Contract sprayers and larger farms need to treat fields that are too wet, steep or tall in crop for a tractor. They need a battery-powered spraying quadcopter that two people can lift off a pickup and one can open, fill and send off, again and again through a working day. It meets rain, dust, spray mist and rough ground. Crews already own chargers and exchangeable battery packs, and the machine must take those packs. The pilot has to know how much liquid is left.

The maker is a light-machinery works for metal and plastic parts. It cannot mould thick solid plastic sections in one shot, and its people assemble by hand with ordinary tools.

| Need | Target or limit |
|---|---|
| Production | 1,500 a year |
| Payload | 40 L of liquid, 40 kg |
| Hover with a full tank | 0.12 h (about 7 min) |
| Mass with battery, tank empty | 60 kg at most |
| Full thrust over take-off weight | at least 1.5 |
| Spray flow, both sides together | at least 8 L/min |
| Packed for transport | within 1.3 × 1.3 m, 1.1 m high |
| Packing, opening, battery change | one person, no tools |
| Battery pack (given) | 51.8 V, 30 Ah, 199 × 226 × 269 mm plus its grip, 11.1 kg, with its own side catches |
| Hand lift at the nose | 250 N |
| Surroundings | outdoors, wet, 0 to 40 °C |
| Factory cost without battery | €5,500 at most |

**Design reasoning**

**What a full tank asks of each rotor**

I budget 48.4 kg for the machine with its battery, so take-off is 88.4 kg and each rotor hovers on 88.4 × 9.81 / 4 = 217 N. At the brief's 60 kg limit it would be 245 N. The pack holds 51.8 × 30 = 1,554 Wh. For 0.12 h with a tenth in reserve, everything together may draw 1,554 × 0.9 / 0.12 = 11.7 kW.

That rules out small rotors, because the power spent on pushing air at a given thrust falls as the diameter grows. I take 1,372 mm. At 1,200 mm this power would rise by 14 %. Six smaller rotors would survive a failed motor, but they need two more arms, hinges, motors and controllers, which add cost. A quadcopter that loses a motor comes down, and I accept that for the machine, not for people below. The flight controller must fence its flight far enough from roads and houses for a fall to hit empty ground, and the crew must stay as far from its path and landing spot while the rotors turn; that distance has to be worked out from its height, its speed and how long the other rotors go on pushing, and may leave edges unsprayed.

I estimate 220 N at 1,850 rpm and 12 N m, and 402 N at 2,500 rpm and 22 N m. The direct-drive motor, with a 124 × 27 mm stator, gives 13 N m continuously and 26 N m at its peak. A 60 kg machine would hover at 13.4 N m, so my own mass budget has to be tighter than the brief's.

**Arms that fold toward the ground**

The arms leave the frame 43° from the cross axis, which leaves about 60 mm between front and rear discs. Each arm is rolled 5° about its length. At 220 N the sideways part of the lift then adds about 20 N m of yaw to the 12 N m of motor reaction, in the same sense.

Arms that fold sideways would need a vertical pin, and any play in it would let the rotor nod under 402 N × 0.525 m = 211 N m. I fold them down instead, on a 10 mm pin 40 mm below the tube's axis. Lift closes this joint. The sleeves' upper edges lie 69.5 mm above the pin, so face and pin each carry about 211 / 0.0695 = 3.0 kN, which is 19 MPa in the pin in double shear. The pin is about 690 mm above the floor, so the folded motor hangs clear of the ground.

On the ground the arm's weight tries to open the joint. A draw rod with an over-centre cam lever pulls 650 N, 80 mm above the pin: 52 N m against some 26 N m from an outer arm of about 5 kg. A sprung acetal clip holds the folded arm to the landing leg.

**Tubes and castings**

The arm tubes are 50 × 1.5 mm in 7075-T6. At the socket's mouth, 686 mm from the rotor, full thrust gives 276 N m and 102 MPa. Carbon tubes would save about 0.75 kg in all, and I give that up for cost: aluminium is simply sawn, ground and drilled.

Sockets and hinge halves are A356 gravity die castings, since their lugs and flanges stand out from round sleeves and a few thousand a year repay a die. Motor mounts, bells and stator carriers are thinner and go to pressure die casting in A380. Two hands of socket serve all four corners.

**Blades too thick for one shot**

Each blade is glass-filled nylon, 13 mm thick near its root, with a heavy nose that moves the mass forward against flutter. The works cannot mould that solid section at once, so a core is moulded first and a skin of the same nylon over it.

At 2,500 rpm a blade of about 0.375 kg, centred 0.27 m out, pulls 0.375 × 262² × 0.27 = 7 kN. The eye's net section is about 26 × 15 mm and sees 18 MPa on average; the peak at the hole, with fatigue and creep in warm, wet nylon, must be worked out before any release. The blades pivot on 10 mm shoulder screws between two hub plates, so they fold by hand and open by spin.

**Frame, tank and legs**

Two 100 mm extruded channels run across and two hollow extrusions run along; bolted together, they make the electrics' bay. Front and rear beams are the same part, as are both side beams. The sockets bolt to the channels' outer faces. They also hold the bent 30 mm skid tubes, so one M6 bolt secures arm stub and leg.

The tank is rotationally moulded HDPE with a 3 mm wall. This suits a large hollow shape with a sump at this volume. It hangs on four 50 kg load cells, which tell the pilot what is left. The liquid puts about 100 N on each on average.

**Spraying from two discs**

A boom of nozzles ties drop size to pressure and flow, and is one more thing to fold. I use two 80 mm spinning discs under the rear rotors, whose speed sets the drops. At 4 L/min and 10,000 rpm a disc needs 0.067 kg/s × 1,047 rad/s × 0.04² m² = 0.11 N m; its motor gives 0.16. Each has its own 8 L/min pump, and a valve rated 5 L/min at 1 bar, as a tighter one could starve the disc; at 4 L/min it takes (4 / 5)² = 0.64 bar of the pump's 4. A short silicone hose joins the stalk to the arm and gives way when the disc is knocked.

**Current, cables and hoses**

Hover draws about 220 A and full thrust about 530 A for seconds. The battery slides down two acetal rails onto a socket rated 400 A, or 700 A for 30 s. Copper bars of 15 × 5 mm in a gasketed box feed a plugged pair to each 120 A controller.

The cables to the arms run inside the tubes and cross the fold in a corrugated conduit. A loop under the canopy gives the 45 to 75 mm that folding draws. The spray hoses stay outside the electrics' bay until they enter the rear arms.

**Lifting the nose**

The shells are 2.5 mm ASA and are no structure. Behind the handle, two 10 × 40 mm bars reach back to the front beam. Lifting with 250 N, about 0.29 m ahead of the beam, puts 36 N m on each bar: 1.4 kN over screws 26 mm apart, and about 15 MPa at the first lightening hole.

**Building and servicing**

The frame is set together first, then deck, nose, battery cradle and lower shells. The landing gear follows with its sockets and stubs, and the sockets' screws close the frame. The tank, with pumps fitted, slides in from the side between the legs. Arms are built on the bench, wired and pinned on. Canopy and rear cover close over everything, then front radar, handle and battery go on; all come off again for service. Each motor, atomizer or arm comes off with ordinary tools. Clinch nuts, bearings and welded tank fittings need a press and a spin welder; the works must say if it has them.

**Check against the brief**

The flight fence, a tail handle and stiffer stalk hoses are not yet in the model that follows and hold up its release; lighter parts wait for the buyer's answer.

- Production: the dies, moulds and extrusions are chosen for 1,500 a year. To be tested in a pilot run.
- Payload: the tank is estimated at 41 L to the brim. To be tested by filling.
- Hover time: 0.12 h at 11.7 kW, but about 0.11 h with the same reserve at the heavier sum below. Missed on that sum: 52.5 − 48.4 = 4.1 kg must come out of the parts, or will 0.11 h do for the buyer, as spraying takes 5 min? To be tested.
- Mass: 48.4 kg budgeted, but a sum of the parts comes nearer 52.5 kg. Met on either figure; to be weighed.
- Thrust ratio: 4 × 402 / 867 = 1.85, or 1.77 at the heavier sum. To be tested on a thrust stand.
- Spray flow: pumps, valves, flowmeter and disc motors cover 4 L/min a side by their ratings. To be tested. At 8 L/min the tank empties in 5 min, inside the hover time.
- Packed size: about 1.15 × 1.15 m with the blades held, 0.94 m high, against 1.3 × 1.3 × 1.1 m. Met.
- One person, no tools: levers (650 × 2.5 / 110 = 15 N plus friction), 43 N clips, push-on blade holders and battery catches. Met.
- Battery pack: 199 mm wide, between cradle sides 202 mm apart. Met for size; grooves, catches, contacts and the 530 A must be checked on a crew's own pack.
- Nose lift: the bars hold, at 15 MPa against a yield of some 240 MPa, but the moulded handle is not worked out. To be tested.
- Lift by two: 52.5 / 2 = 26 kg each, or 258 N, is over the nose's 250 N, so the battery must come out first: 21 kg each, or 203 N. Only the nose has a handle; the tail needs one too, fixed to the frame.
- Liquid left: weighed by the load cells. Accuracy in flight to be tested.
- Rough ground: not shown; a hard landing on the legs with a full tank has to be calculated.
- Wet, 0 to 40 °C: sealed plugs, gasketed box, drained motors. To be tested.
- Cost: not costed, so open until every part is priced against the €5,500. Aluminium tubes, four rotors and shared parts serve it.

Weak spots remain. With a full tank at the heavier mass, the rear motors hover at about their rated torque, so their heat at 40 °C needs working out before flight. Blade flutter is estimated at 2,700 to 3,000 rpm, and the motor can reach 2,700, so a whirl test must come before flight. The speed controllers are set to cap the rotors at 2,500 rpm, which still gives 402 N; if the test asks for more margin, the thrust ratio allows 2,500 × √(1.5 / 1.77) = 2,300 rpm, with nothing to spare, so thrust and weight must be measured first. With the arms folded, an atomizer that sags its full 30° touches the floor; the stalk's hose must become stiffer.

design.py (build123d, millimetres) builds the pieces and their assembly, and ends with product, the parts list, where each made piece names the folder of its shop programs. Its other words: bodies: what moves as one, the first standing still; joins: how the copies of a body hold; joints: a tree, each at 0 in the pose drawn; stops: copies that meet at the end of a range; followers: pushed along until they touch; springs: their two ends; cables: drawn only; order: each copy with the way it comes from, and how far; show: about six seconds of the product at work; beside: lies by the product; limbs: a latch, tab or flap that bends as part of its piece; carries: the load of its use; yearly: how many are made in a year; spec: the ratings, loads, sizes and flows of such a product; drives: what moves each axis; tools: tool points with their payload; balances: it walks, flies, swims or balances; tolerances: datums, sizes and fits that matter, by piece. Part 1 of 5:

FILE: design.py
"""Crop-spraying quadcopter, 40 litres: four folding arms, 54 inch rotors, two disc atomizers. The nose points to -y."""

import math
from collections import defaultdict
from functools import cache

from build123d import *


# Body. Its origin lies amid the rotors, at the height of the seam band.
SEAM_HEIGHT = 707
BODY_HALF, SHOULDER_HALF = 133, 222
NOSE_Y, TAIL_Y = -402, 482
SHELL_WALL, SHELL_EDGE, SEAM_GAP, SHUT_OFF = 2.5, 12, 3, 3
NOSE_TOP, RADAR_SEAT, CANOPY_TOP, COVER_TOP = 158, 150, 162.5, 103
CHIN_STEP, CHIN_BOTTOM, TUB_BOTTOM = -159, -207, -152
HOOD_LEAN, CHIN_LEAN, RAMP_Y, RAMP_SLOPE = 3, 10, -300, 40
BAND_HEIGHT, BAND_THICK, BAND_WEB = 15, 3, 5
HANDLE_Z, HANDLE_SCREW_X = 22, 82
CAMERA_DOWN, HEADLAMP_DOWN, HEADLAMP_X, BEZEL_SCREW_X = 48, 120, 36, 12
SERVICE_PLUG = (70, -318)

# Frame
ROOT = (190, 195, 10)  # where an arm's axis leaves the cross beam
BEAM_HALF, BEAM_HEIGHT, BEAM_DEPTH, BEAM_WEB, BEAM_FLANGE = 243, 100, 40, 4, 2.5
SIDE_X, SIDE_WIDTH, SIDE_HEIGHT, SIDE_WALL = 148, 24, 92, 1.8
BOLT_Z, OUTER_BOLT_X = 38, 233
LEDGE_X, LEDGE_THICK, SKIRT_SCREW_X = 124, 4, 167
DECK_THICK, DECK_HALF = 1.5, 136
SIDE_BOTTOM = ROOT[2] - SIDE_HEIGHT / 2
DECK_TOP = SIDE_BOTTOM + LEDGE_THICK + DECK_THICK
BEAM_TOP = ROOT[2] + BEAM_HEIGHT / 2
CELL_Y, CELL_SCREW_Y, CELL_HEIGHT, CELL_LEAD_X, HANGER_X = 110, 7, 14, 102, 74
SKIRT_HALF, SKIRT_SCREW_Y = 152, 90
CABLE_HOLE_Y, CABLE_HOLE_D, GAP_Y, PUMP_LEAD_X = 95, 40, 146, 105
WEB_BOLTS = [(x, z) for x in (-116, 116) for z in (-22, 38)]  # bulkhead in front, battery cradle behind
SPAR_THICK, SPAR_HEIGHT, SPAR_HOLE_D, SPAR_HOLES_Y, SPAR_TAP = 10, 40, 24, (-240, -269, -298, -327, -356), 13
SPAR_BOLTS = [(x, HANDLE_Z + z) for x in (-HANDLE_SCREW_X, HANDLE_SCREW_X) for z in (-13, 13)]
TRAY_SCREWS_Y, CHIN_BRACKETS = (-221, -376), [(-55, -384), (55, -384)]
WEB_PORT_Z, WEB_PORT_D, TRAY_PORT, TRAY_PORT_D = 26, 50, (8, -374), 25
POST_X, POST_Y, POST_LENGTH = 68, 170, 100
RADAR_SCREWS = [(-60, -247), (60, -247)]
CHIN_SCREWS = [(-50, -90), (50, -90)]
NOSE_SHEET, TRAY_SHEET, CRADLE_SHEET, SHEET_RADIUS = 1.5, 2, 2, 4
AVIONICS_Y, CONTROLLER_X = -300, -42
DAMPERS = [(CONTROLLER_X + x, AVIONICS_Y + y) for x in (-25, 25) for y in (-52, 52)]
RADIO_X, RADIO_SCREW_Y = 46, 50
BUS_X, BUS_LENGTH, BUS_WIDTH, BUS_THICK, BUS_POST_Y, BUS_POST_HEIGHT = 18, 170, 15, 5, 75, 25
BUS_FEED_Y, BUS_STUDS_Y = 11, (-55, -33, -11, 33, 55)
POWER_BOX = [(-34, -91), (34, -91), (34, -72), (121, -72), (121, 72), (34, 72), (34, 91), (-34, 91)]
BOX_HEIGHT, BOX_WALL, BOX_CORNER, BOX_FLANGE, FOAM, FOAM_SQUEEZED = 50, 2, 7, 5, 3, 2
BOX_SCREWS = [(x, s * y) for x, y in ((-44, 56), (100, 82)) for s in (-1, 1)]
ARM_TERMINAL_D, MAIN_TERMINAL_D, PANEL_SOCKET_D, SOCKET_PROUD = 14, 17, 12, 6
PANEL_SOCKETS = {"left pump": (22, 52), "right pump": (-22, 52), "left atomizer": (25, 34), "right atomizer": (-25, 34), "flight controller": (-26, 16),
                 "flowmeter": (-27, -31), "weighing box": (-27, -49), "level probe": (29, -44), "left headlamp": (16, -57), "right headlamp": (-2, -57)}
BOARD_X, BOARD_SIZE, BOARD_STANDOFF = 77, (76, 130), 12.5
BOARD_HOLES = [(x, y) for x in (-33, 33) for y in (-60, 0, 60)]
WEIGH_BOX_X, WEIGH_BOX_SCREW_Y, RTK_Y = -85, 40, 122

# Battery and its cradle
BATTERY = (199, 226, 269)
BATTERY_Y, BATTERY_BOTTOM = 325, TUB_BOTTOM + SHELL_WALL + CRADLE_SHEET
CRADLE_X, RAIL_SIZE, RAIL_SCREWS_Z = 101, (10, 30, 200), (-100, 10)
RAIL_BOTTOM, RAIL_TIP, RAIL_TAPER, RAIL_WINDOW, RAIL_CATCH_Z = -120, 8, 35, (18, 16), 38
PAWL_PIVOT, PAWL_WIDTH, PAWL_OPEN, BATTERY_LIFT = (93, 0, 263), 16, 4.5, 300
TUB_SCREWS = [(x, y) for x in (-76, 76) for y in (260, 390)]
COVER_SCREWS = [(-80, 454), (80, 454)]
SOCKET_Y, SOCKET_SCREW_X = 175, 50
REAR_RADAR_Y, REAR_RADAR_SCREW_X = 325, 40

# Tank
TANK_TOP, TANK_WALL, TANK_EDGE, TANK_SEAM_Y, TANK_BACK, TANK_KEEL = -62, 3, 20, -10, 140, -330
NECK_AT, NECK_LEAN, NECK_D, NECK_MOUTH = (298, TANK_SEAM_Y, -52), 20, 96, 70
CAP_D, CAP_HEIGHT = 108, 20
SUMP_SEAM_Y, OUTLET_Z, OUTLET_D = 101, -352, 25
PUMP_X, PUMP_Z, PUMP_SCREW_X, FLOWMETER_Z, FLOWMETER_SCREW_X = 95, -226, 70, -132, 22
PROBE_AT, BREATHER_AT, DRAIN_Y, FITTING_HOLE, INSERT_HOLE = (-54, 75), (0, -60), 78, 16, 14
SUMP_FRONT, SUMP_SLOPE = -66, 19
HANGER_Z, HANGER_PITCH, HANGER_WIDTH, HANGER_SHEET, RECESS_LEAN = -96, 22, 40, 4, 5

# Arm. Its origin lies on the tube's axis in the fold's plane, x outward.
ARM_SPREAD, ARM_RISE, ARM_ROLL = 43, 3, 5  # 60 mm between the front and the rear discs
STUB_REACH, ARM_REACH, FOLD_ANGLE = 256, 525, 92
TUBE_D, TUBE_WALL, SEAT_PLAY, GLUE_PLAY, LEG_PLAY = 50, 1.5, 0.1, 0.2, 0.4
TUBE_BORE = TUBE_D - 2 * TUBE_WALL
SOCKET_LENGTH, SOCKET_SIZE, SOCKET_BEVEL, SOCKET_FLANGE, FLANGE_INNER_X = 95, 59, 12, 8, 138
STUB_SEAT, LEG_SEAT, LEG_BOSS, LEG_DROP = 34, 22, 64, 47
SOCKET_BOLT_X, HAUNCH_TOP, HAUNCH_END, FLANGE_THREAD = 52, 45, 62, 18
SLEEVE_D, FORK_LENGTH, TONGUE_LENGTH, HINGE_LIP = 59, 70, 56, 4
PIN_DROP, PIN_D, KNUCKLE_R, FORK_HALF, GAP_HALF, TONGUE_HALF = 40, 10, 10, 20, 11.4, 10
PINCH_DROP, PINCH_HALF, SLIT, SLIT_SAW, SLIT_DROP = 34, 9, 1.5, 63, 52
FORK_PINCH_X, TONGUE_PINCH_X, MOUNT_PINCH_X = (-63, -51), (37, 49), (-133, -121)
CLOCK_X, MOUNT_CLOCK_X = 22, -93
LATCH_Z, ROD_EYE_X, CAM_X, CAM_R, CAM_THROW, CAM_PAST = 40, -40, 31.5, 9.5, 2.5, 15
BARREL_D, ROD_LENGTH, LATCH_WASHER, LATCH_SPRING = 10, 75, 1.2, 3.7  # the disc springs are 5 mm free: 650 N, and 0.8 mm a turn of the rod
LATCH_HALF, ROD_SLOT, ROD_EYE_D, LEVER_OPEN, ROD_OPEN = 10, 6.4, 12, 130, 140.6
CATCH_D, CATCH_DEPTH, LINER_LENGTH, CONDUIT_D = 15.5, 1.2, 12, 28.5

# Motor. Its origin is where the rotor's axis crosses the arm's.
MOUNT_AF, MOUNT_TOP, MOUNT_WALL, MOUNT_END, MOUNT_SEAT = 164, 40, 2.5, -140, -84
GUARD_DEPTH, GUARD_SCREW, POD_OFFSET, POD_SCREW_X = 34, 48, 58, 27
MOTOR_SCREW_R, PILOT_D = 31, 42
ESC_X, ESC_EAR_Y, ESC_SEAT, ESC_SIZE = 10, 42, 14, (88, 68)
BELL_D, BELL_BOTTOM, BELL_TOP, HUB_SEAT = 142, 43, 87, 99
STATOR_D, STATOR_BORE, STACK, STACK_Z, AIR_GAP, RING_D = 124, 92, 27, 50, 0.6, 137
SHAFT_D, BEARING_D, BEARING_WIDTH, BEARINGS_Z = 17, 35, 10, (41, 66)  # 6003 bearings
WAVE_SPRING = 1.5  # 3 mm free: 100 N on both bearings
SPIGOT_D, HUB_SCREW_R, PLATE_THICK, HUB_GAP, WASHER_THICK, PIVOT_R, PIVOT_D = 22, 17, 4, 18, 1.5, 42, 10
PIVOT_SHOULDER = 25  # 1 mm short of the stack, so that the nut sets the blade's friction
LAMP_X, LAMP_SEAT, LAMP_FOOT_Y, LAMP_SIZE, LENS_Z, LAMP_LEAD = -106, 31, 35, (40, 60, 46), 24, (0, -7)
CLIP_X, CLIP_Y, CLIP_DROP, CLIP_SCREW_Y = -58, -5.5, 103.7, 34
POD_LENGTH, POD_FLANGE, PHASE_X, PHASE_HOLE, HOSE_X, PLUG_HOLE = 205, 4.5, -57.5, 18, 68, 14
AIR_WINDOW_X, AIR_WINDOW_WIDTH, AIR_WINDOW_TOP = -36, 64, -14
STALK_D, STALK_TOP, STALK_LENGTH, ATOMIZER_TOP, ATOMIZER_BASE = 32, -104, 146, -218, -350
STALK_CONE, STALK_GRIP, ROOT_HOSE_D, STALK_SAG, HOSE_GUIDE_Z = 32, 15, 38, 30, -135
STALK_PIN_D, STALK_PIN_X, STALK_PIN_Z, LOOP_Z, VALVE_LEAD = 5, -6, -236, -53, 14
FEED_D, FEED_ENDS = 8, (-11, 50)
ATOMIZER_SCREW_R, FEED_R, DISC_D, DISC_Z, VALVE_Z = 38, 26, 80, -372, -292

# Blade, from its pivot: distance, leading edge, chord, thickness, pitch angle, rise, and how fast the section thins behind its nose.
BLADE_ROOT_D, BLADE_ROOT_THICK, BLADE_FOLD, BLADE_LAG, BLADE_LEAD = 38, 15, 90, 108, 110.4
BLADE_STATIONS = [
    (8, 16, 32, 13, 0, 0, 1), (26, 19, 40, 13, 1, 0, 1), (55, 27, 68, 12.6, 13, 0, 1.8), (95, 38, 102, 12.3, 18, 1, 2.5), (160, 41, 106, 12, 17, 3, 2.5), (260, 39, 97, 11.2, 14, 7, 2.5),
    (380, 33, 82, 9, 10, 13, 2.5), (500, 24, 64, 6, 8, 19, 2.5), (580, 14, 48, 3.8, 7, 22, 2.5), (620, 4, 36, 2.7, 6, 20, 2.5), (644, -8, 23, 2, 6, 16, 2.5)]
BLADE_SECTIONS, CHORD_POINTS = 29, (0, 0.04, 0.12, 0.3, 0.5, 0.75, 1)
CORE_SECTIONS, BLADE_SKIN, CORE_EDGE, CORE_ROOT = (0, 3, 4, 5, 7, 9, 11, 13, 15, 17, 19), 3.3, 1.6, (31, 6)
BLADE_EDGE, CHORD_STEPS = 1, [0, 0.15, 0.3, 0.5, 0.67, 0.85, 1]
ROTOR_HEADINGS = (43, 127, 52, 7)  # front left, front right, rear left, rear right

# Skids and brace, heights from the floor
SKID_D, SKID_WALL, SKID_BEND, LEG_REACH = 30, 1.5, 55, 116
SKID_X, FOOT_Y, HUMP_X, HUMP_Y, HUMP_Z = 330, (400, 212), 315, 104, 205
BRACE_D, BRACE_WALL, BRACE_BEND, BRACE_SLOPE, BRACE_Z, BRACE_FLAT = 18, 1.5, 54, 28, 326, 32

UP = (Align.CENTER, Align.CENTER, Align.MIN)
DOWN = (Align.CENTER, Align.CENTER, Align.MAX)
CUT = Mode.SUBTRACT
BOTH = (-1, 1)


# ---------------------------------------------------------------- features

def sin(degrees):
    return math.sin(math.radians(degrees))


def cos(degrees):
    return math.cos(math.radians(degrees))


def tan(degrees):
    return math.tan(math.radians(degrees))


def boss(at, along, d, length, draft=0, mode=Mode.ADD):
    """A round boss on the part being built; draft narrows it away from its foot."""
    plane = Plane(origin=at, z_dir=along)
    add(Solid.make_cone(d / 2, d / 2 - length * tan(draft), length, plane) if draft else Solid.make_cylinder(d / 2, length, plane), mode=mode)


def hole(at, along, d, depth, draft=0):
    boss(at, along, d, depth, draft, CUT)


def wall_holes(face, holes, depth=4):
    """Holes (x, y, diameter) through the wall behind a face's frame."""
    return [(point(face, (x, y, 0)), way(face, (0, 0, -1)), d, depth) for x, y, d in holes]


def cross_drilled(moulding, holes):
    """A moulding with the holes that lie across its pull."""
    with BuildPart() as part:
        add(moulding)
        for at, along, d, depth in holes:
            hole(Vector(at) - Vector(along), along, d, depth + 1)
    return part.part


def block(x, y, z, mode=Mode.ADD, r=0):
    """A block between two values on each axis, its edges rounded by r."""
    (x0, x1), (y0, y1), (z0, z1) = sorted(x), sorted(y), sorted(z)
    solid = Solid.make_box(x1 - x0, y1 - y0, z1 - z0, Plane(origin=(x0, y0, z0)))
    add(solid.fillet(r, solid.edges()) if r else solid, mode=mode)


def turned(profile, mode=Mode.ADD):
    """Revolves a profile of (radius, z) about Z."""
    with BuildSketch(Plane.XZ) as section:
        Polygon(*profile, align=None)
    revolve(section.sketch, axis=Axis.Z, mode=mode)


def rounded(corners, r, plane=Plane.XY):
    """A sketch of a polygon with rounded corners."""
    if sum(a[0] * b[1] - a[1] * b[0] for a, b in zip(corners, [*corners[1:], corners[0]])) < 0:
        corners = corners[::-1]
    with BuildSketch(plane) as outline:
        Polygon(*corners, align=None)
        if r:
            fillet(outline.vertices(), r)
    return outline.sketch


def mirrored(half):
    """The corners of an outline that is symmetric about its second axis."""
    return [*half, *((-u, v) for u, v in reversed(half) if u)]


def faceted(facets, inset=0, r=0):
    """A body that is symmetric about x = 0, trimmed by facets (a point, heading from +x, rise of the normal), with rounded edges."""
    with BuildPart() as body:
        Box(1500, 1500, 1500)
        for (x, y, z), heading, rise in facets:
            for side in BOTH if abs(cos(heading) * cos(rise)) > 1e-6 else (1,):
                normal = Vector(side * cos(heading) * cos(rise), sin(heading) * cos(rise), sin(rise))
                split(bisect_by=Plane(origin=Vector(side * x, y, z) - normal * inset, z_dir=normal), keep=Keep.BOTTOM)
        if r:
            fillet(body.edges(), r - inset)
    return body.part


def flange(edge, out, up, width, length, thick, angle=90):
    """Bends a flange from the middle of a sheet's edge (a point on the inside face): the sheet runs along out, and turns toward up."""
    out, up = Vector(out), Vector(up)
    plane = Plane(origin=edge, x_dir=out, z_dir=out.cross(up))
    inner, outer = SHEET_RADIUS, SHEET_RADIUS + thick
    arc = lambda r, a: Vector(r * sin(a), inner - r * cos(a))
    leg = Vector(cos(angle), sin(angle)) * length
    with BuildSketch(plane) as section:
        with BuildLine():
            for r in (inner, outer):
                ThreePointArc(arc(r, 0), arc(r, angle / 2), arc(r, angle))
            Line(arc(inner, 0), arc(outer, 0))
            Polyline(arc(inner, angle), arc(inner, angle) + leg, arc(outer, angle) + leg, arc(outer, angle))
        make_face()
    extrude(section.sketch, amount=width / 2, both=True)


def point(place, at=(0, 0, 0)):
    return (place * Pos(*at)).position


def way(place, along):
    return point(place, along) - point(place)


def facing(at, toward, x_dir=None):
    return Plane(origin=at, x_dir=x_dir, z_dir=toward).location


BODY = Pos(0, 0, SEAM_HEIGHT)
HOOD_FACE = Pos(0, NOSE_Y, 0) * Rot(90 - HOOD_LEAN, 0, 0)  # z out of the wall, y up it
CHIN_FACE = Pos(0, NOSE_Y, 0) * Rot(90 + CHIN_LEAN, 0, 0)
CHIN_RAMP = Pos(0, RAMP_Y, CHIN_BOTTOM) * Rot(180 + RAMP_SLOPE, 0, 0)


def arm_root(sx, sy):
    """An arm's frame at the cross beam, in the body's."""
    heading = math.degrees(math.atan2(sy * sin(ARM_SPREAD), sx * cos(ARM_SPREAD)))
    return Pos(sx * ROOT[0], sy * ROOT[1], ROOT[2]) * Rot(0, 0, heading) * Rot(0, -ARM_RISE, 0) * Rot(sx * sy * ARM_ROLL, 0, 0)


# ---------------------------------------------------------------- shells

HOOD_FACETS = [
    ((BODY_HALF, 0, 0), 0, HOOD_LEAN), ((130, 0, 58), 0, 7), ((0, NOSE_Y, 0), -90, HOOD_LEAN), ((0, -397, 95), -90, 10),
    ((0, 0, NOSE_TOP), 0, 90), ((118, -265, NOSE_TOP), 22, 35), ((0, -60, 0), 90, 0), ((0, 0, -40), 0, -90)]
SHOULDER_FACETS = [
    ((SHOULDER_HALF, 0, 0), 0, 3), ((218, 0, 78), 0, 57), ((0, 0, CANOPY_TOP), 0, 90), ((0, -211, 0), -90, 3),
    ((0, -206, 100), -90, 55), ((0, 197, 0), 90, 3), ((0, 0, -45), 0, -90)]
RADAR_RECESS = [((94, 0, RADAR_SEAT), 0, -35), ((0, -228, RADAR_SEAT), 90, -35), ((0, 0, RADAR_SEAT), 0, -90), ((0, 0, 190), 0, 90)]
HOOD_PANEL = [((0, -393, 105), 90, -10), ((75, -393, 105), 50, -25), ((0, -393, 105), 90, -45), ((0, 0, 200), 0, 90), ((0, -420, 0), -90, 0)]
WELL_FLOOR, SOCKET_NOSE = BEAM_TOP + 21.5, (78, 18)
PLUG_WELL = [((55, 0, WELL_FLOOR), 0, -2), ((0, 153, WELL_FLOOR), -90, -2), ((0, 0, WELL_FLOOR), 0, -90), ((0, 0, 220), 0, 90), ((0, 260, 0), 90, 0)]  # drains aft
SCOOP_X, CHIN_SCOOP = 148, [((30, 0, -78), 0, 2), ((30, 0, -78), 0, 40), ((30, -335, -78), -22, 16), ((30, -250, -78), 15, 4), ((0, 0, -145), 0, -90)]
CHIN_FACETS = [((BODY_HALF, 0, 0), 0, -7), ((0, NOSE_Y, 0), -90, -CHIN_LEAN), ((0, 0, CHIN_STEP), 0, -90), ((0, -150, 0), 90, 0), ((0, 0, 40), 0, 90)]
LIP_FACETS = [((106, 0, -165), 0, -10), ((0, -357, -165), -90, -18), ((0, 0, CHIN_BOTTOM), 0, -90), ((0, -160, 0), 90, 0), ((0, 0, -120), 0, 90)]
COVER_FACETS = [((BODY_HALF, 0, 0), 0, 4), ((0, TAIL_Y, 0), 90, 3), ((0, 0, COVER_TOP), 0, 90), ((0, 150, 0), -90, 0), ((0, 0, -40), 0, -90)]
TUB_FACETS = [((BODY_HALF, 0, 0), 0, -5), ((0, TAIL_Y, 0), 90, -9), ((0, 0, TUB_BOTTOM), 0, -90), ((0, 150, 0), -90, 0), ((0, 0, 40), 0, 90)]


@cache
def canopy_skin(inset=0):
    with BuildPart() as skin:
        add(faceted(HOOD_FACETS, inset, SHELL_EDGE))
        add(faceted(RADAR_RECESS, -inset), mode=CUT)
        add(faceted(HOOD_PANEL, -inset), mode=CUT)
        add(faceted(SHOULDER_FACETS, inset, SHELL_EDGE))
        add(faceted(PLUG_WELL, -inset, 4), mode=CUT)
    return skin.part


@cache
def chin_skin(inset=0):
    with BuildPart() as skin:
        add(faceted(CHIN_FACETS, inset, SHELL_EDGE))
        add(faceted(LIP_FACETS, inset, 8))
        for side in BOTH:
            add(Pos(side * SCOOP_X, 0, 0) * faceted(CHIN_SCOOP, -inset), mode=CUT)
        split(bisect_by=Plane(CHIN_RAMP).offset(-inset), keep=Keep.BOTTOM)
        if not inset:
            split(bisect_by=Plane(origin=(0, -ROOT[1] - 1, 0), z_dir=(0, cos(SHUT_OFF), -sin(SHUT_OFF))), keep=Keep.BOTTOM)
    return skin.part


@cache
def tail_skin(upper, inset=0):
    with BuildPart() as skin:
        add(faceted(COVER_FACETS if upper else TUB_FACETS, inset, SHELL_EDGE))
        if not inset:
            split(bisect_by=Plane(origin=(0, ROOT[1] + 1, 0), z_dir=(0, -cos(SHUT_OFF), sin(SHUT_OFF if upper else -SHUT_OFF))), keep=Keep.BOTTOM)
    return skin.part


@cache
def canopy_notches():
    """Room for the cross beams and their sockets."""
    with BuildPart() as room:
        with BuildSketch():
            with Locations((BODY_HALF + 102, -300), (-BODY_HALF - 102, -300)):
                Rectangle(200, 300)
            with Locations((0, 220)):
                Rectangle(600, 140)
        extrude(amount=BEAM_TOP + 2, taper=3)
    return room.part


@cache
def canopy_moulding():
    with BuildPart() as canopy:
        add(canopy_skin())
        add(canopy_skin(SHELL_WALL), mode=CUT)
        split(bisect_by=Plane.XY.offset(SEAM_GAP / 2))
        add(canopy_notches(), mode=CUT)
        with BuildSketch(Plane.XY.offset(WELL_FLOOR)):
            with Locations((0, SOCKET_Y)):
                RectangleRounded(SOCKET_NOSE[0] + 2, SOCKET_NOSE[1] + 2, 2)
        extrude(amount=-SHELL_WALL, mode=CUT)
        for x, y in RADAR_SCREWS:
            hole((x, y, RADAR_SEAT + 1), (0, 0, -1), 6, 5)
        hole((0, RADAR_SCREWS[0][1], RADAR_SEAT + 1), (0, 0, -1), 12, 5)
        for side in BOTH:
            hole((side * POST_X, POST_Y, CANOPY_TOP + 1), (0, 0, -1), 5.5, 5)
    return canopy.part


CANOPY_HOLES = wall_holes(HOOD_FACE, [(s * HANDLE_SCREW_X, HANDLE_Z, 6) for s in BOTH])
CHIN_HOLES = wall_holes(CHIN_FACE, [(0, -CAMERA_DOWN, 16), *((s * x, -HEADLAMP_DOWN, d) for x, d in ((HEADLAMP_X, 10), (BEZEL_SCREW_X, 4)) for s in BOTH)])
CHIN_HOLES += wall_holes(CHIN_RAMP, [(x, y, 5) for x, y in CHIN_SCREWS])


def make_canopy():
    return cross_drilled(canopy_moulding(), CANOPY_HOLES)


@cache
def chin_moulding():
    with BuildPart() as chin:
        add(chin_skin())
        add(chin_skin(SHELL_WALL), mode=CUT)
        split(bisect_by=Plane.XY.offset(-SEAM_GAP / 2), keep=Keep.BOTTOM)
        hole((*SERVICE_PLUG, CHIN_BOTTOM - 1), (0, 0, 1), 12, 5)
    return chin.part


def make_chin():
    return cross_drilled(chin_moulding(), CHIN_HOLES)


def make_rear_cover():
    with BuildPart() as cover:
        add(tail_skin(True))
        add(tail_skin(True, SHELL_WALL), mode=CUT)
        split(bisect_by=Plane.XY.offset(SEAM_GAP / 2))
        with BuildSketch(Plane.XY.offset(COVER_TOP - 10)):
            with Locations((0, BATTERY_Y - 20)):
                RectangleRounded(BATTERY[0] + 8, BATTERY[1] + 48, 8)
        extrude(amount=20, taper=3, mode=CUT)
        for x, y in COVER_SCREWS:
            hole((x, y, COVER_TOP + 1), (0, 0, -1), 5, 5)
    return cover.part


def make_tail_tub():
    with BuildPart() as tub:
        add(tail_skin(False))
        add(tail_skin(False, SHELL_WALL), mode=CUT)
        split(bisect_by=Plane.XY.offset(-SEAM_GAP / 2), keep=Keep.BOTTOM)
        for x, y in [*TUB_SCREWS, *((s * REAR_RADAR_SCREW_X, REAR_RADAR_Y) for s in BOTH)]:
            hole((x, y, TUB_BOTTOM - 1), (0, 0, 1), 5, 5)
        hole((0, 425, TUB_BOTTOM - 1), (0, 0, 1), 12, 5)  # drain
    return tub.part


def end_band(length):
    """A T-section splash trim round nose or tail: its web lies between the shells' rims. The open end is at y = 0."""
    with BuildPart() as band:
        for height, inside in ((BAND_HEIGHT, 0), (SEAM_GAP, BAND_WEB)):
            with BuildSketch():
                RectangleRounded(2 * (BODY_HALF + BAND_THICK), 2 * (length + BAND_THICK), SHELL_EDGE + BAND_THICK)
                RectangleRounded(2 * (BODY_HALF - inside), 2 * (length - inside), SHELL_EDGE - inside, mode=CUT)
            extrude(amount=height / 2, both=True)
        split(bisect_by=Plane.XZ)
    return band.part


BAND_START = ROOT[1] + 18


def make_nose_band():
    return end_band(-NOSE_Y - BAND_START)


def make_tail_band():
    return end_band(TAIL_Y - BAND_START)


def make_side_band():
    with BuildPart() as band:
        with BuildSketch(Plane.XZ):
            Rectangle(BAND_THICK, BAND_HEIGHT, align=(Align.MIN, Align.CENTER))
            Rectangle(BAND_WEB, SEAM_GAP, align=(Align.MAX, Align.CENTER))
        extrude(amount=SKIRT_HALF, both=True)
    return band.part


SKIRT_SECTION = [(SHOULDER_HALF, -SEAM_GAP / 2), (SHOULDER_HALF - 2, -SEAM_GAP / 2), (216, -22), (199, SIDE_BOTTOM), (160, SIDE_BOTTOM),
                 (160, SIDE_BOTTOM - 2), (199.7, SIDE_BOTTOM - 2), (217.8, -23)]
SKIRT_PORT = (180, 138)  # for the spray hose behind, a drain in front


def make_side_skirt():
    with BuildPart() as skirt:
        extrude(rounded(SKIRT_SECTION, 0, Plane.XZ), amount=SKIRT_HALF, both=True)
        for side in BOTH:
            hole((SKIRT_SCREW_X, side * SKIRT_SCREW_Y, SIDE_BOTTOM), (0, 0, -1), 5, 2)
            hole((SKIRT_PORT[0], side * SKIRT_PORT[1], SIDE_BOTTOM), (0, 0, -1), PLUG_HOLE, 2)
    return skirt.part


APRON_HALF, APRON_MITRE = 195, 45
APRON_SECTION = [(0.5 + y - ROOT[1], BEAM_TOP - BEAM_HEIGHT - z) for y, z in ((0, 0), (22, 0), (22, 2), (3, 2), (2, 3), (2, 48), (0, 48))]


def make_apron():
    """Fairs the chin into the skirts, between the front beam and the tank."""
    with BuildPart() as apron:
        extrude(rounded(APRON_SECTION, 0, Plane.YZ), amount=APRON_HALF, both=True)
        for side in BOTH:
            split(bisect_by=Plane(origin=(side * APRON_HALF, *APRON_SECTION[0]), z_dir=(side * cos(APRON_MITRE), 0, -sin(APRON_MITRE))), keep=Keep.BOTTOM)
    return apron.part


HANDLE_OUTSIDE = [(98, 0), (94, 62), (42, 94)]
HANDLE_INSIDE = [(67, -1), (65, 48), (34, 70)]
HANDLE_THICK, HANDLE_FOOT = 28, 4


@cache
def handle_skin(inset=0):
    """The handle stands on z = 0, the hood's wall."""
    with BuildPart() as skin:
        with BuildSketch(Plane.XZ):
            add(rounded(mirrored([(HANDLE_OUTSIDE[0][0] + 1, -16), *HANDLE_OUTSIDE[1:]]), 8))
            if inset:
                offset(amount=-inset)
        extrude(amount=HANDLE_THICK, both=True)
        for side in BOTH:
            split(bisect_by=Plane(origin=(0, side * (HANDLE_THICK / 2 - inset), 0), z_dir=(0, side * cos(1.5), sin(1.5))), keep=Keep.BOTTOM)
        fillet([e for f in skin.faces().sort_by(SortBy.AREA)[-2:] for e in f.edges()], 4 - inset)
    return skin.part


def make_handle():
    with BuildPart() as handle:
        add(handle_skin())
        add(handle_skin(3), mode=CUT)
        extrude(rounded(mirrored([(HANDLE_INSIDE[0][0] + 1, -30), *HANDLE_INSIDE[1:]]), 8, Plane.XZ), amount=HANDLE_THICK, both=True, mode=CUT)
        with BuildPart():
            for side in BOTH:
                boss((side * HANDLE_SCREW_X, 0, 0), (0, 0, 1), 15, 90, -0.7)
            add(handle_skin(1.5), mode=Mode.INTERSECT)
        split(bisect_by=Plane.XY)
        for side in BOTH:
            hole((side * HANDLE_SCREW_X, 0, HANDLE_FOOT), (0, 0, 1), 10.5, 90, -0.7)
            hole((side * HANDLE_SCREW_X, 0, 0), (0, 0, 1), 5.5, HANDLE_FOOT)
    return handle.part


BEZEL_HEIGHT, BEZEL_RIM, HEADLAMP_D = 22, 1.5, 28


def make_headlamp_bezel():
    outline = mirrored([(47, -27), (58, -10), (58, 12), (51, 27)])
    with BuildPart() as bezel:
        extrude(rounded(outline, 6), amount=BEZEL_HEIGHT, taper=4)
        fillet(bezel.edges().group_by(Axis.Z)[-1], 2)
        with BuildSketch():
            add(rounded(outline, 6))
            offset(amount=-2.5)
        extrude(amount=BEZEL_HEIGHT - 2.5, taper=4, mode=CUT)
        for side in BOTH:
            boss((side * BEZEL_SCREW_X, 0, 0), (0, 0, 1), 7, BEZEL_HEIGHT - 1, -1)
            hole((side * BEZEL_SCREW_X, 0, 0), (0, 0, 1), 2.9, BEZEL_HEIGHT - 2.5, 0.5)
            boss((side * HEADLAMP_X, 0, BEZEL_HEIGHT), (0, 0, 1), HEADLAMP_D + 6, BEZEL_RIM, 35)
            hole((side * HEADLAMP_X, 0, BEZEL_HEIGHT + BEZEL_RIM), (0, 0, -1), HEADLAMP_D, 2.5 + BEZEL_RIM, -1)
        boss((0, 0, BEZEL_HEIGHT), (0, 0, 1), 14, BEZEL_RIM, 35)
        hole((0, 0, BEZEL_HEIGHT), (0, 0, 1), 8.5, BEZEL_RIM, -10)
        boss((0, 0, BEZEL_HEIGHT), (0, 0, 1), 5.5, BEZEL_RIM, 10)
    return bezel.part


def make_camera_bezel():
    with BuildPart() as bezel:
        extrude(rounded(mirrored([(11, -14), (25, 0), (11, 14)]), 7), amount=4, taper=15)
        hole((0, 0, 0), (0, 0, 1), 16.2, 4, -1)
        for side in BOTH:  # cored from behind
            hole((side * 14.5, 0, 0), (0, 0, 1), 7, 1.5, 5)
    return bezel.part


# ---------------------------------------------------------------- tank

TANK_FACETS = [
    ((0, 0, TANK_TOP), 0, 90), ((0, -207, 0), -90, 0), ((0, -207, -115), -90, 40), ((0, -207, -175), -90, -23), ((0, TANK_BACK, 0), 90, 0),
    ((322, TANK_SEAM_Y, -150), -12, -6), ((322, TANK_SEAM_Y, -150), 2, -6), ((322, 0, -150), 0, 52), ((310, 0, -248), 0, -65), ((0, 0, TANK_KEEL), 0, -90),
    ((0, TANK_BACK, -250), 90, -68)]
CHIN_RECESS = [((128, -207, 0), 20, 0), ((0, -TANK_BACK, HANGER_Z), 90, RECESS_LEAN), ((0, -300, 0), -90, 0), ((0, 0, 0), 0, 90), ((0, 0, -400), 0, -90)]
SUMP_FACETS = [((108, SUMP_SEAM_Y, -322), 0, -38), ((0, SUMP_FRONT, TANK_KEEL), -90, SUMP_SLOPE - 90), ((0, TANK_BACK - 22, 0), 90, 0), ((0, 0, -386), 0, -90), ((0, 0, -215), 0, 90), ((0, -110, 0), -90, 0)]


def neck(side):
    """The frame of a filler neck: z out of its mouth."""
    return Pos(side * NECK_AT[0], *NECK_AT[1:]) * Rot(0, side * NECK_LEAN, 0)


@cache
def tank_skin(inset=0):
    with BuildPart() as skin:
        add(faceted(TANK_FACETS, inset, TANK_EDGE))
        add(faceted(CHIN_RECESS, -inset, 12), mode=CUT)
        fillet(skin.edges(Select.NEW), 10 - inset)
        add(faceted(SUMP_FACETS, inset, 14))
        fillet(skin.edges(Select.NEW), 6 + inset)
        for side in BOTH:
            boss(point(neck(side), (0, 0, -inset)), way(neck(side), (0, 0, -1)), NECK_D - 2 * inset, 123)
            wall = [f for f in skin.faces().filter_by(GeomType.CYLINDER) if abs((f.radius or 0) - NECK_D / 2 + inset) < 0.01 and f.center().X * side > 0]
            root = [e for f in wall for e in f.edges() if e.geom_type not in (GeomType.LINE, GeomType.CIRCLE)]
            fillet(root, 8 + inset)
            fillet(skin.edges().filter_by(GeomType.CIRCLE).filter_by(lambda e: (e.arc_center - point(neck(side), (0, 0, -inset))).length < 0.01), 6 - inset)
    return skin.part


def hanger_seat(lean):
    """Where a hanger lies on a wall of the tank, which takes its load in shear: z out of the wall."""
    return Pos(0, TANK_BACK, HANGER_Z) * Rot(-90 - lean, 0, 0)


TANK_HANGERS = [(x * HANGER_X, y * CELL_Y) for x in BOTH for y in BOTH]
HANGER_ENDS = [("Rear tank hanger", Pos(), 0), ("Front tank hanger", Rot(0, 0, 180), RECESS_LEAN)]
HANGER_SCREWS = [(x * HANGER_X + k * HANGER_PITCH / 2, 0) for x in BOTH for k in BOTH]
TANK_BACK_INSERTS = [*((x * PUMP_X + k * PUMP_SCREW_X, TANK_BACK, PUMP_Z) for x in BOTH for k in BOTH), *((x * FLOWMETER_SCREW_X, TANK_BACK, FLOWMETER_Z) for x in BOTH)]
OUTLET_AT = (0, TANK_BACK - 22, OUTLET_Z)
DRAIN = Pos(0, DRAIN_Y, TANK_KEEL - (DRAIN_Y - SUMP_FRONT) * tan(SUMP_SLOPE)) * Rot(180 - SUMP_SLOPE, 0, 0)
TANK_HOLES = [*(one for _, turn, lean in HANGER_ENDS for one in wall_holes(turn * hanger_seat(lean), [(x, y, INSERT_HOLE) for x, y in HANGER_SCREWS])),
              *((at, (0, -1, 0), INSERT_HOLE, 4) for at in TANK_BACK_INSERTS), (OUTLET_AT, (0, -1, 0), OUTLET_D, 4), *(((*at, TANK_TOP), (0, 0, -1), FITTING_HOLE, 4) for at in (PROBE_AT, BREATHER_AT)),
              *wall_holes(DRAIN, [(0, 0, FITTING_HOLE)]), *((point(neck(side)), way(neck(side), (0, 0, -1)), NECK_MOUTH, 4) for side in BOTH)]


def make_tank():
    with BuildPart() as tank:
        add(tank_skin())
        add(tank_skin(TANK_WALL), mode=CUT)
    return cross_drilled(tank.part, TANK_HOLES)


RING_HEIGHT, CAP_PITCH = CAP_HEIGHT - 3, 4


def make_filler_ring():
    """Spin-welded to the neck at z = 0."""
    r, mouth = NECK_D / 2, NECK_MOUTH / 2 - 0.1
    with BuildPart() as ring:
        turned([(mouth - 2, -4), (mouth, -4), (mouth, 0), (r, 0), (r, RING_HEIGHT), (mouth - 2, RING_HEIGHT)])
    return ring.part


def make_tank_cap():
    with BuildPart() as cap:
        boss((0, 0, 1), (0, 0, 1), CAP_D - 4, CAP_HEIGHT - 1, 1.5)
        fillet(cap.edges().group_by(Axis.Z)[-1], 2)
        with Locations((0, 0, 1)), PolarLocations(CAP_D / 2 - 3, 18):  # grip ribs
            Box(6, 5, CAP_HEIGHT - 4, align=UP)
        hole((0, 0, 0), (0, 0, 1), NECK_D, RING_HEIGHT)
    return cap.part


# ---------------------------------------------------------------- landing gear

def skid_corners():
    """The corners of the left skid's centre line, from the front socket to the rear one."""
    root = BODY * arm_root(1, 1)
    rear = [Vector(HUMP_X, HUMP_Y, HUMP_Z), Vector(SKID_X, FOOT_Y[1], SKID_D / 2), Vector(SKID_X, FOOT_Y[0], SKID_D / 2),
            point(root, (LEG_REACH, 0, -LEG_DROP)), point(root, (LEG_SEAT + 1, 0, -LEG_DROP))]
    return [Vector(p.X, -p.Y, p.Z) for p in reversed(rear)] + rear


def bent_path(corners, r):
    """Straights and arcs of radius r through the corners."""
    edges, start = [], corners[0]
    for a, b, c in zip(corners, corners[1:], corners[2:]):
        before, after = (b - a).normalized(), (c - b).normalized()
        reach = r * tan(before.get_angle(after) / 2)
        edges += [Edge.make_line(start, b - before * reach), Edge.make_tangent_arc(b - before * reach, before, b + after * reach)]
        start = b + after * reach
    return Wire([*edges, Edge.make_line(start, corners[-1])])


def make_skid():
    corners = skid_corners()
    with BuildPart() as skid:
        with BuildSketch(Plane(origin=corners[0], z_dir=corners[1] - corners[0])):
            Circle(SKID_D / 2)
            Circle(SKID_D / 2 - SKID_WALL, mode=CUT)
        sweep(path=bent_path(corners, SKID_BEND))
        for end in BOTH:
            root = BODY * arm_root(1, end)
            hole(point(root, (SOCKET_BOLT_X, 0, -LEG_DROP + 20)), way(root, (0, 0, -1)), 6.2, 40)
        hole(point(brace_end(1)), way(brace_end(1), (0, 0, -1)), 6.2, 40)
    return skid.part


def brace_end(side):
    """The frame of the brace's flat end where it lies on the skid: z away from the skid, x along the brace."""
    return Pos(side * HUMP_X, 0, HUMP_Z) * Rot(0, 0, 90 - 90 * side) * Rot(0, BRACE_SLOPE, 0) * Pos(0, 0, SKID_D / 2 + BRACE_WALL)


def brace_corners():
    tip = point(brace_end(1), (12, 0, 0))
    knee = tip.X - (BRACE_Z - tip.Z) / tan(BRACE_SLOPE)
    return [Vector(-tip.X, 0, tip.Z), Vector(-knee, 0, BRACE_Z), Vector(knee, 0, BRACE_Z), tip]


PEG_D = 5
BRACE_VENT = (0, 0, BRACE_Z - BRACE_D / 2), (0, 0, 1), PEG_D, 3


def make_brace():
    corners, blend = brace_corners(), 1.2 * BRACE_D
    flat_width = math.pi * (BRACE_D - BRACE_WALL) / 2 + BRACE_WALL
    ends = [point(brace_end(side), (12 - BRACE_FLAT - blend, 0, 0)) for side in BOTH]
    with BuildPart() as end:
        with BuildSketch(Plane.YZ.offset(12 - BRACE_FLAT)) as flat:
            SlotOverall(flat_width, 2 * BRACE_WALL)
        with BuildSketch(Plane.YZ.offset(12 - BRACE_FLAT - blend)):
            SlotOverall(BRACE_D + 0.1, BRACE_D + 0.05)
        loft()
        extrude(flat.sketch, amount=BRACE_FLAT)
        for x, width, height in ((0, flat_width - 2 * BRACE_WALL, 0.1), (blend, BRACE_D - 2 * BRACE_WALL - 0.05, BRACE_D - 2 * BRACE_WALL - 0.1)):
            with BuildSketch(Plane.YZ.offset(12 - BRACE_FLAT - x)):
                SlotOverall(width, height)
        loft(mode=CUT)
        hole((0, 0, 5), (0, 0, -1), 6.2, 10)
    with BuildPart() as brace:
        with BuildSketch(Plane(origin=ends[0], z_dir=corners[1] - corners[0])):
            Circle(BRACE_D / 2)
            Circle(BRACE_D / 2 - BRACE_WALL, mode=CUT)
        sweep(path=bent_path([ends[0], *corners[1:3], ends[1]], BRACE_BEND))
        for side in BOTH:
            add(brace_end(side) * end.part)
        hole(*BRACE_VENT)
    return brace.part


TERRAIN_OUTLINE, TERRAIN_DEPTH, TERRAIN_SLEEVE = mirrored([(0, -100), (60, -6), (46, 28)]), 16, 76
TERRAIN_SCREWS, TERRAIN_LEAD = [(-34, 17), (34, 17), (0, -66)], (-12, -22)


@cache
def terrain_skin():
    with BuildPart() as skin:
        extrude(rounded(TERRAIN_OUTLINE, 16), amount=TERRAIN_DEPTH, taper=8)
        fillet(skin.edges().group_by(Axis.Z)[-1], 4)
        boss((-TERRAIN_SLEEVE, 0, 0), (1, 0, 0), BRACE_D + 6, 2 * TERRAIN_SLEEVE)
        for side in BOTH:
            split(bisect_by=Plane(origin=(side * TERRAIN_SLEEVE, 0, -1), z_dir=(side * cos(SHUT_OFF), 0, sin(SHUT_OFF))), keep=Keep.BOTTOM)
        split(bisect_by=Plane.XY.offset(0.3))  # the halves stay apart, so that the screws squeeze the brace
    return skin.part


def terrain_shell(upper):
    with BuildPart() as shell:
        add(terrain_skin())
        with BuildSketch():
            add(rounded(TERRAIN_OUTLINE, 16))
            offset(amount=-2.5)
        extrude(amount=TERRAIN_DEPTH - 2.5, taper=8, mode=CUT)
        hole((-90, 0, 0), (1, 0, 0), BRACE_D, 180)
        for x, y in TERRAIN_SCREWS:
            boss((x, y, 0.3), (0, 0, 1), 7.5 if upper else 11.5, TERRAIN_DEPTH - 2, -1)
            if upper:
                hole((x, y, 0), (0, 0, 1), 2.8, 13, 0.5)
            else:
                hole((x, y, 3), (0, 0, 1), 7.5, TERRAIN_DEPTH, -1)
                hole((x, y, 0), (0, 0, 1), 4, 3)
        if upper:
            hole((*TERRAIN_LEAD, TERRAIN_DEPTH), (0, 0, -1), 11, 3)
        else:  # a peg in the brace's vent keeps the radar level
            boss((0, 0, TERRAIN_DEPTH - 2.5), (0, 0, -1), PEG_D, 7.5, 1)
    return shell.part


def make_terrain_radar_top():
    return terrain_shell(True)


def make_terrain_radar_bottom():
    return terrain_shell(False)


# ---------------------------------------------------------------- arm

CAST_DRAFT = 1.5
SOCKET_PADS = (HAUNCH_TOP - 1, -LEG_DROP - 17.5)  # spot faces for the bolt through stub and leg


def socket_frame(hand):
    """The body's frame as seen from the socket of a rear arm (hand 1: left)."""
    return arm_root(hand, 1).inverse()


@cache
def socket_casting(hand, stock=0):
    """x runs along the arm from the cross beam; stock is left on the flange."""
    body, half, back = socket_frame(hand), SOCKET_SIZE / 2, ROOT[1] - stock
    with BuildPart() as socket:
        barrel = mirrored([(half - SOCKET_BEVEL, -half), (half, SOCKET_BEVEL - half), (half, half - SOCKET_BEVEL), (half - SOCKET_BEVEL, half)])
        extrude(rounded(barrel, 6, Plane.YZ.offset(SOCKET_LENGTH)), amount=-150, taper=-CAST_DRAFT)
        chamfer(socket.edges().group_by(Axis.X)[-1], 2)
        with BuildSketch(Plane.YZ.offset(LEG_BOSS)):
            with Locations((0, 9 - LEG_DROP)):
                RectangleRounded(37, 55, 13)
        extrude(amount=-110, taper=-CAST_DRAFT)
        with BuildPart():  # the haunch blends the barrel into the flange, and takes the upper outer screw
            extrude(rounded(mirrored([(half - 1.5, 8), (half - 3.5, HAUNCH_TOP - 6), (half - 9, HAUNCH_TOP - 0.5)]), 4, Plane.YZ.offset(SOCKET_LENGTH - 5)), amount=-140, taper=-CAST_DRAFT)
            split(bisect_by=Plane(origin=(HAUNCH_END, 0, HAUNCH_TOP), z_dir=(cos(40), 0, sin(40))), keep=Keep.BOTTOM)
        with BuildSketch(Plane.YZ.offset(SOCKET_BOLT_X - 2)):  # the boss for the lower outer screw
            with Locations((-hand * 21, -32)):
                RectangleRounded(24, 28, 7)
        extrude(amount=-60, taper=-CAST_DRAFT)
        split(bisect_by=Plane(origin=point(body, (0, back, 0)), z_dir=way(body, (0, 1, 0))))
        low, high, front = ROOT[2] - BEAM_HEIGHT / 2 + 2, BEAM_TOP - 2, ROOT[1] + SOCKET_FLANGE
        plate = rounded([(back, low - stock / 8), (front, low + 1), (front, high), (back, high)], 0, Plane.YZ.offset(hand * FLANGE_INNER_X))
        extrude(body * plate, amount=BEAM_HALF - FLANGE_INNER_X, dir=way(body, (hand, 0, 0)))
        hole((SOCKET_LENGTH, 0, 0), (-1, 0, 0), TUBE_D - 2, 150, CAST_DRAFT)
        hole((LEG_BOSS, 0, -LEG_DROP), (-1, 0, 0), SKID_D - 2, 110, CAST_DRAFT)
    return socket.part


def socket(hand):
    body = socket_frame(hand)
    with BuildPart() as part:
        add(socket_casting(hand))
        for mouth, seat, z, d in ((SOCKET_LENGTH, STUB_SEAT, 0, TUBE_D + GLUE_PLAY), (LEG_BOSS, LEG_SEAT, -LEG_DROP, SKID_D + LEG_PLAY)):
            hole((mouth, 0, z), (-1, 0, 0), d, mouth - seat)
            hole((mouth, 0, z), (-1, 0, 0), d + 0.8, 1, 45)
        for z in BOTH:
            for x, d, depth in ((SIDE_X, 9, SOCKET_FLANGE), (OUTER_BOLT_X, 8, FLANGE_THREAD)):
                hole(point(body, (hand * x, ROOT[1], ROOT[2] + z * BOLT_Z)), way(body, (0, 1, 0)), d, depth)
        hole((SOCKET_BOLT_X, 0, SOCKET_PADS[0]), (0, 0, -1), 6.2, SOCKET_PADS[0] - SOCKET_PADS[1])
        for z in SOCKET_PADS:
            hole((SOCKET_BOLT_X, 0, z), (0, 0, z), 16, 6)
    return part.part


def make_socket_left():
    return socket(1)


def make_socket_right():
    return socket(-1)


STUB_ENDS = (STUB_SEAT - STUB_REACH + 0.5, -HINGE_LIP)
ARM_ENDS = (HINGE_LIP, ARM_REACH + MOUNT_SEAT)


def tube(ends):
    boss((ends[0], 0, 0), (1, 0, 0), TUBE_D, ends[1] - ends[0])
    hole((ends[0], 0, 0), (1, 0, 0), TUBE_BORE, ends[1] - ends[0])

def make_stub_tube():
    with BuildPart() as stub:
        tube(STUB_ENDS)
        hole((SOCKET_BOLT_X - STUB_REACH, 0, 30), (0, 0, -1), 6.2, 60)
        hole((-CLOCK_X, 30, 0), (0, -1, 0), 5.3, 10)
    return stub.part


def make_arm_tube():
    with BuildPart() as arm:
        tube(ARM_ENDS)
        hole((CLOCK_X, 30, 0), (0, -1, 0), 5.3, 10)
        hole((ARM_REACH + MOUNT_CLOCK_X, 0, -30), (0, 0, 1), 5.3, 60)
    return arm.part


CLOCK_SEAT = 31


def pinch_lug(screws_x):
    x0, x1 = min(screws_x) - 6, max(screws_x) + 6
    return [(x0, -22), (x0, -PINCH_DROP - 7), (x1, -PINCH_DROP - 7), (x1, -22)]


def lug(corners, r, half):
    """A cast lug with draft to both sides of the plane y = 0."""
    extrude(rounded(corners, r, Plane.XZ), amount=half, both=True, taper=2)


def slit_centres(screws_x):
    """Where the slitting saw starts and ends."""
    inner, outer = sorted(screws_x, key=abs)
    return outer + math.copysign(45, outer), inner + math.copysign(16, inner)


def pinch_cuts(screws_x):
    """The saw slit and two M5 pinch screws of a tube clamp."""
    start, end = slit_centres(screws_x)
    with BuildSketch(Plane.XZ) as cut:
        with Locations(((start + end) / 2, -SLIT_DROP)):
            SlotCenterToCenter(abs(start - end), SLIT_SAW)
    extrude(cut.sketch, amount=SLIT / 2, both=True, mode=CUT)
    for x in screws_x:
        hole((x, 0, -PINCH_DROP), (0, 1, 0), 5.5, PINCH_HALF)
        hole((x, 0, -PINCH_DROP), (0, -1, 0), 5, PINCH_HALF + 4)


def hinge_sleeve(out, length, stock):
    """The cast sleeve of a hinge half, which runs from the fold along out."""
    boss((-3 * out, 0, 0), (out, 0, 0), SLEEVE_D, length + 3)
    boss((out * CLOCK_X, 20, 0), (0, 1, 0), 14, CLOCK_SEAT - 20, 5)
    for side in BOTH:
        split(bisect_by=Plane(origin=(out * (length - 0.1), 0, 0), z_dir=(out * cos(1.5), side * sin(1.5), 0)), keep=Keep.BOTTOM)
        split(bisect_by=Plane(origin=(-out * stock, 0, 0), z_dir=(-out * cos(1.5), side * sin(1.5) * bool(stock), 0)), keep=Keep.BOTTOM)


def knuckle(out, half):
    with BuildSketch(Plane.XZ) as outline:
        with Locations((0, -PIN_DROP)):
            Circle(KNUCKLE_R)
        add(rounded([(out * 1, -10), (out * 1, -PIN_DROP), (out * 7, -PIN_DROP - 7), (out * 20, -32), (out * 20, -10)], 0))
    extrude(outline.sketch, amount=half, both=True, taper=1.5)


def hinge_cuts(out, length, screws_x):
    hole((out * length, 0, 0), (-out, 0, 0), TUBE_D + SEAT_PLAY, length - HINGE_LIP)
    hole((out * length, 0, 0), (-out, 0, 0), TUBE_D + SEAT_PLAY + 2.4, 2, 45)
    hole((0, 0, 0), (out, 0, 0), TUBE_BORE, HINGE_LIP)
    hole((out * CLOCK_X, CLOCK_SEAT, 0), (0, -1, 0), 5, 10)
    pinch_cuts(screws_x)


@cache
def fork_casting(stock=0):
    with BuildPart() as fork:
        hinge_sleeve(-1, FORK_LENGTH, stock)
        knuckle(-1, FORK_HALF)
        lug(pinch_lug(FORK_PINCH_X), 4, PINCH_HALF)
        lug([(ROD_EYE_X - 18, 22), (ROD_EYE_X - 6, LATCH_Z + 6), (ROD_EYE_X + 6, LATCH_Z + 6), (ROD_EYE_X + 22, 22)], 4, LATCH_HALF)
        hole((-FORK_LENGTH, 0, 0), (1, 0, 0), TUBE_D - 2, FORK_LENGTH + 5, 1.5)
    return fork.part


GAP_FLOOR = SLEEVE_D / 2 + 0.2


def make_hinge_fork():
    with BuildPart() as fork:
        add(fork_casting())
        hinge_cuts(-1, FORK_LENGTH, FORK_PINCH_X)
        block((-24, 12), (-GAP_HALF, GAP_HALF), (-60, -GAP_FLOOR), CUT)
        block((ROD_EYE_X - 30, ROD_EYE_X + 30), (-ROD_SLOT / 2, ROD_SLOT / 2), (SLEEVE_D / 2 + 1, 60), CUT)
        hole((0, FORK_HALF, -PIN_DROP), (0, -1, 0), PIN_D, 2 * FORK_HALF)
        hole((ROD_EYE_X, LATCH_HALF, LATCH_Z), (0, -1, 0), 5, 2 * LATCH_HALF)
    return fork.part


CATCH_FLOOR = LATCH_Z - 8
CATCH_X = CAM_X - CAM_THROW * cos(CAM_PAST) - CAM_R - LATCH_SPRING - 2 * LATCH_WASHER
CAM_LIFT = CAM_THROW * (cos(CAM_PAST) - cos(LEVER_OPEN - CAM_PAST))
ROD_SPRING_X = ROD_EYE_X + ROD_EYE_D / 2


@cache
def tongue_casting(stock=0):
    with BuildPart() as tongue:
        hinge_sleeve(1, TONGUE_LENGTH, stock)
        knuckle(1, TONGUE_HALF)
        lug(pinch_lug(TONGUE_PINCH_X), 4, PINCH_HALF)
        lug([(2, 22), (4, LATCH_Z + 8.6), (CATCH_X + CATCH_DEPTH, LATCH_Z + 8.6), (CATCH_X + CATCH_DEPTH, 22)], 1, LATCH_HALF)
        hole((TONGUE_LENGTH, 0, 0), (-1, 0, 0), TUBE_D - 2, TONGUE_LENGTH + 5, 1.5)
    return tongue.part


def make_hinge_tongue():
    with BuildPart() as tongue:
        add(tongue_casting())
        hinge_cuts(1, TONGUE_LENGTH, TONGUE_PINCH_X)
        block((0, 30), (-ROD_SLOT / 2, ROD_SLOT / 2), (CATCH_FLOOR, 60), CUT)
        hole((CATCH_X, 0, LATCH_Z), (1, 0, 0), CATCH_D, CATCH_DEPTH + 1)  # the shut latch's washer lies in this recess and can't lift
        hole((0, TONGUE_HALF, -PIN_DROP), (0, -1, 0), PIN_D + 2, 2 * TONGUE_HALF)
    return tongue.part


LINER_ROUND = 2.2


def make_fold_liner():
    """A bell mouth for the conduit, in each half of the fold."""
    r = TUBE_BORE / 2 - 0.1
    with BuildPart() as liner:
        turned([(r - 3, 0), (r, 0), (r - 0.15, LINER_LENGTH), (r - 1.6, LINER_LENGTH), (r - 3, LINER_ROUND + 0.5)])
        fillet(liner.edges().filter_by(GeomType.CIRCLE).group_by(Axis.Z)[0].sort_by(SortBy.RADIUS)[0], LINER_ROUND)
        split(bisect_by=Plane(origin=(r - 0.6, 0, 0), z_dir=(cos(1), 0, sin(1))), keep=Keep.BOTTOM)  # the gate's scar stays off the seat
    return liner.part


@cache
def lever_forging():
    """The origin is the barrel's axis; the handle lies back over the fold."""
    with BuildPart() as lever:
        lug([(2, 0), (4, 12.5), (-88, 12.5), (-113, -10), (-110.5, -13), (-86.7, 9), (-7, 9), (-6, 0)], 1.2, LATCH_HALF - 0.5)
        for side in BOTH:
            boss((-112, 0, TUBE_D / 2 + 3 - LATCH_Z), (0, side, 0), 6, LATCH_HALF, 2)  # its tip stops on the stub, with the cam past centre
            boss((-CAM_THROW * cos(CAM_PAST), 0, -CAM_THROW * sin(CAM_PAST)), (0, side, 0), 2 * CAM_R, LATCH_HALF, 2)
    return lever.part


def make_latch_lever():
    with BuildPart() as lever:
        add(lever_forging())
        block((-13, 13), (-ROD_SLOT / 2, ROD_SLOT / 2), (-12, 8.5), CUT)
        hole((0, LATCH_HALF, 0), (0, -1, 0), BARREL_D + 0.1, 2 * LATCH_HALF)
    return lever.part


def make_latch_barrel():
    with BuildPart() as barrel:
        boss((0, -LATCH_HALF, 0), (0, 1, 0), BARREL_D, 2 * LATCH_HALF)
        hole((-BARREL_D, 0, 0), (1, 0, 0), 5, 2 * BARREL_D)
    return barrel.part


# ---------------------------------------------------------------- motor mount

def octagon(across, z=0, r=30):
    with BuildSketch(Plane.XY.offset(z)) as outline:
        RegularPolygon(across / 2, 8, major_radius=False, rotation=22.5)
        fillet(outline.vertices(), r - (MOUNT_AF - across) / 2)
    return outline.sketch


@cache
def mount_cup(inset=0):
    with BuildPart() as cup:
        loft([octagon(across - 2 * inset, z) for across, z in ((MOUNT_AF, 0), (MOUNT_AF - 1.5, 15), (BELL_D + inset, MOUNT_TOP - 1.2 * inset))], ruled=True)
    return cup.part


GUARD_SCREWS = [(x * GUARD_SCREW, y * GUARD_SCREW) for x in BOTH for y in BOTH]
MOTOR_SCREWS = [(MOTOR_SCREW_R * cos(a), MOTOR_SCREW_R * sin(a)) for a in (45, 135, 225, 315)]
ESC_SCREWS = [(ESC_X, y * ESC_EAR_Y) for y in BOTH]
LAMP_SCREWS = [(LAMP_X, y * LAMP_FOOT_Y) for y in BOTH]
MOUNT_CEILING = MOUNT_TOP - 1.2 * MOUNT_WALL
MOUNT_RIB, RIB_DROP = [(-83, 25), (-30, 30), (90, 30)], 11


@cache
def mount_casting():
    wall_x = MOUNT_WALL - MOUNT_AF / 2
    with BuildPart() as mount:
        boss((MOUNT_END, 0, 0), (1, 0, 0), SLEEVE_D, 72)
        with BuildSketch(Plane.XY.offset(-PINCH_DROP - 7)):
            with Locations((sum(MOUNT_PINCH_X) / 2 + 1, 0)):
                RectangleRounded(25, 2 * PINCH_HALF + 1, 2)
        extrude(amount=19, taper=-2)
        extrude(rounded(mirrored([(2.2, -PINCH_DROP - 7), (1.5, -SLEEVE_D / 2 - 0.5)]), 0, Plane.YZ.offset(MOUNT_END)), amount=32, mode=CUT)
        boss((MOUNT_CLOCK_X, 0, -20), (0, 0, -1), 14, CLOCK_SEAT - 20, 5)
        for side in BOTH:
            split(bisect_by=Plane(origin=(MOUNT_END + 0.1, 0, 0), z_dir=(-cos(1.5), 0, side * sin(1.5))), keep=Keep.BOTTOM)
        extrude(rounded([(wall_x - 0.5, 0), (wall_x - 2, -40), (0, -40), (0, 0)], 0, Plane.XZ), amount=40, both=True, mode=CUT)
        with BuildSketch():  # the saddle for the lamp
            with Locations((LAMP_X, 0)):
                SlotCenterToCenter(2 * LAMP_FOOT_Y, 9.6, rotation=90)
        extrude(amount=LAMP_SEAT, taper=1.5)
        extrude(rounded([(x, y) for y, x in mirrored([(LAMP_FOOT_Y - 1, LAMP_X), (49, -65)])], 0), amount=3.5, taper=2)  # webs blend the sleeve into the cup's rim
        add(mount_cup())
        add(mount_cup(MOUNT_WALL), mode=CUT)
        with BuildPart():
            for side in BOTH:  # ribs carry the lift into the sleeve's lower half, past the parting line
                plan = [(x, side * (y + k * 1.7)) for k in BOTH for x, y in MOUNT_RIB[::k]]
                extrude(rounded(plan, 0, Plane.XY.offset(-RIB_DROP)), amount=MOUNT_TOP + RIB_DROP, taper=-1.1)
            extrude(rounded([(wall_x + 2, -RIB_DROP), (-38, ESC_SEAT), (56, ESC_SEAT), (90, 30), (90, -RIB_DROP)], 0, Plane.XZ), amount=40, both=True, mode=CUT)
            for x, y in GUARD_SCREWS:
                boss((x, y, 0), (0, 0, 1), 8.5, MOUNT_TOP, -1.5)
            for x, y in ESC_SCREWS:
                boss((x, y, ESC_SEAT), (0, 0, 1), 8.5, MOUNT_TOP, -1.5)
            with BuildPart(mode=Mode.INTERSECT):
                add(mount_cup(1))
                block((MOUNT_SEAT, 0), (-40, 40), (-RIB_DROP, 0))
        hole((MOUNT_END, 0, 0), (1, 0, 0), TUBE_D - 1, 72, 1.5)
        hole((0, 0, MOUNT_CEILING), (0, 0, 1), PILOT_D - 1, 5, 5)
    return mount.part
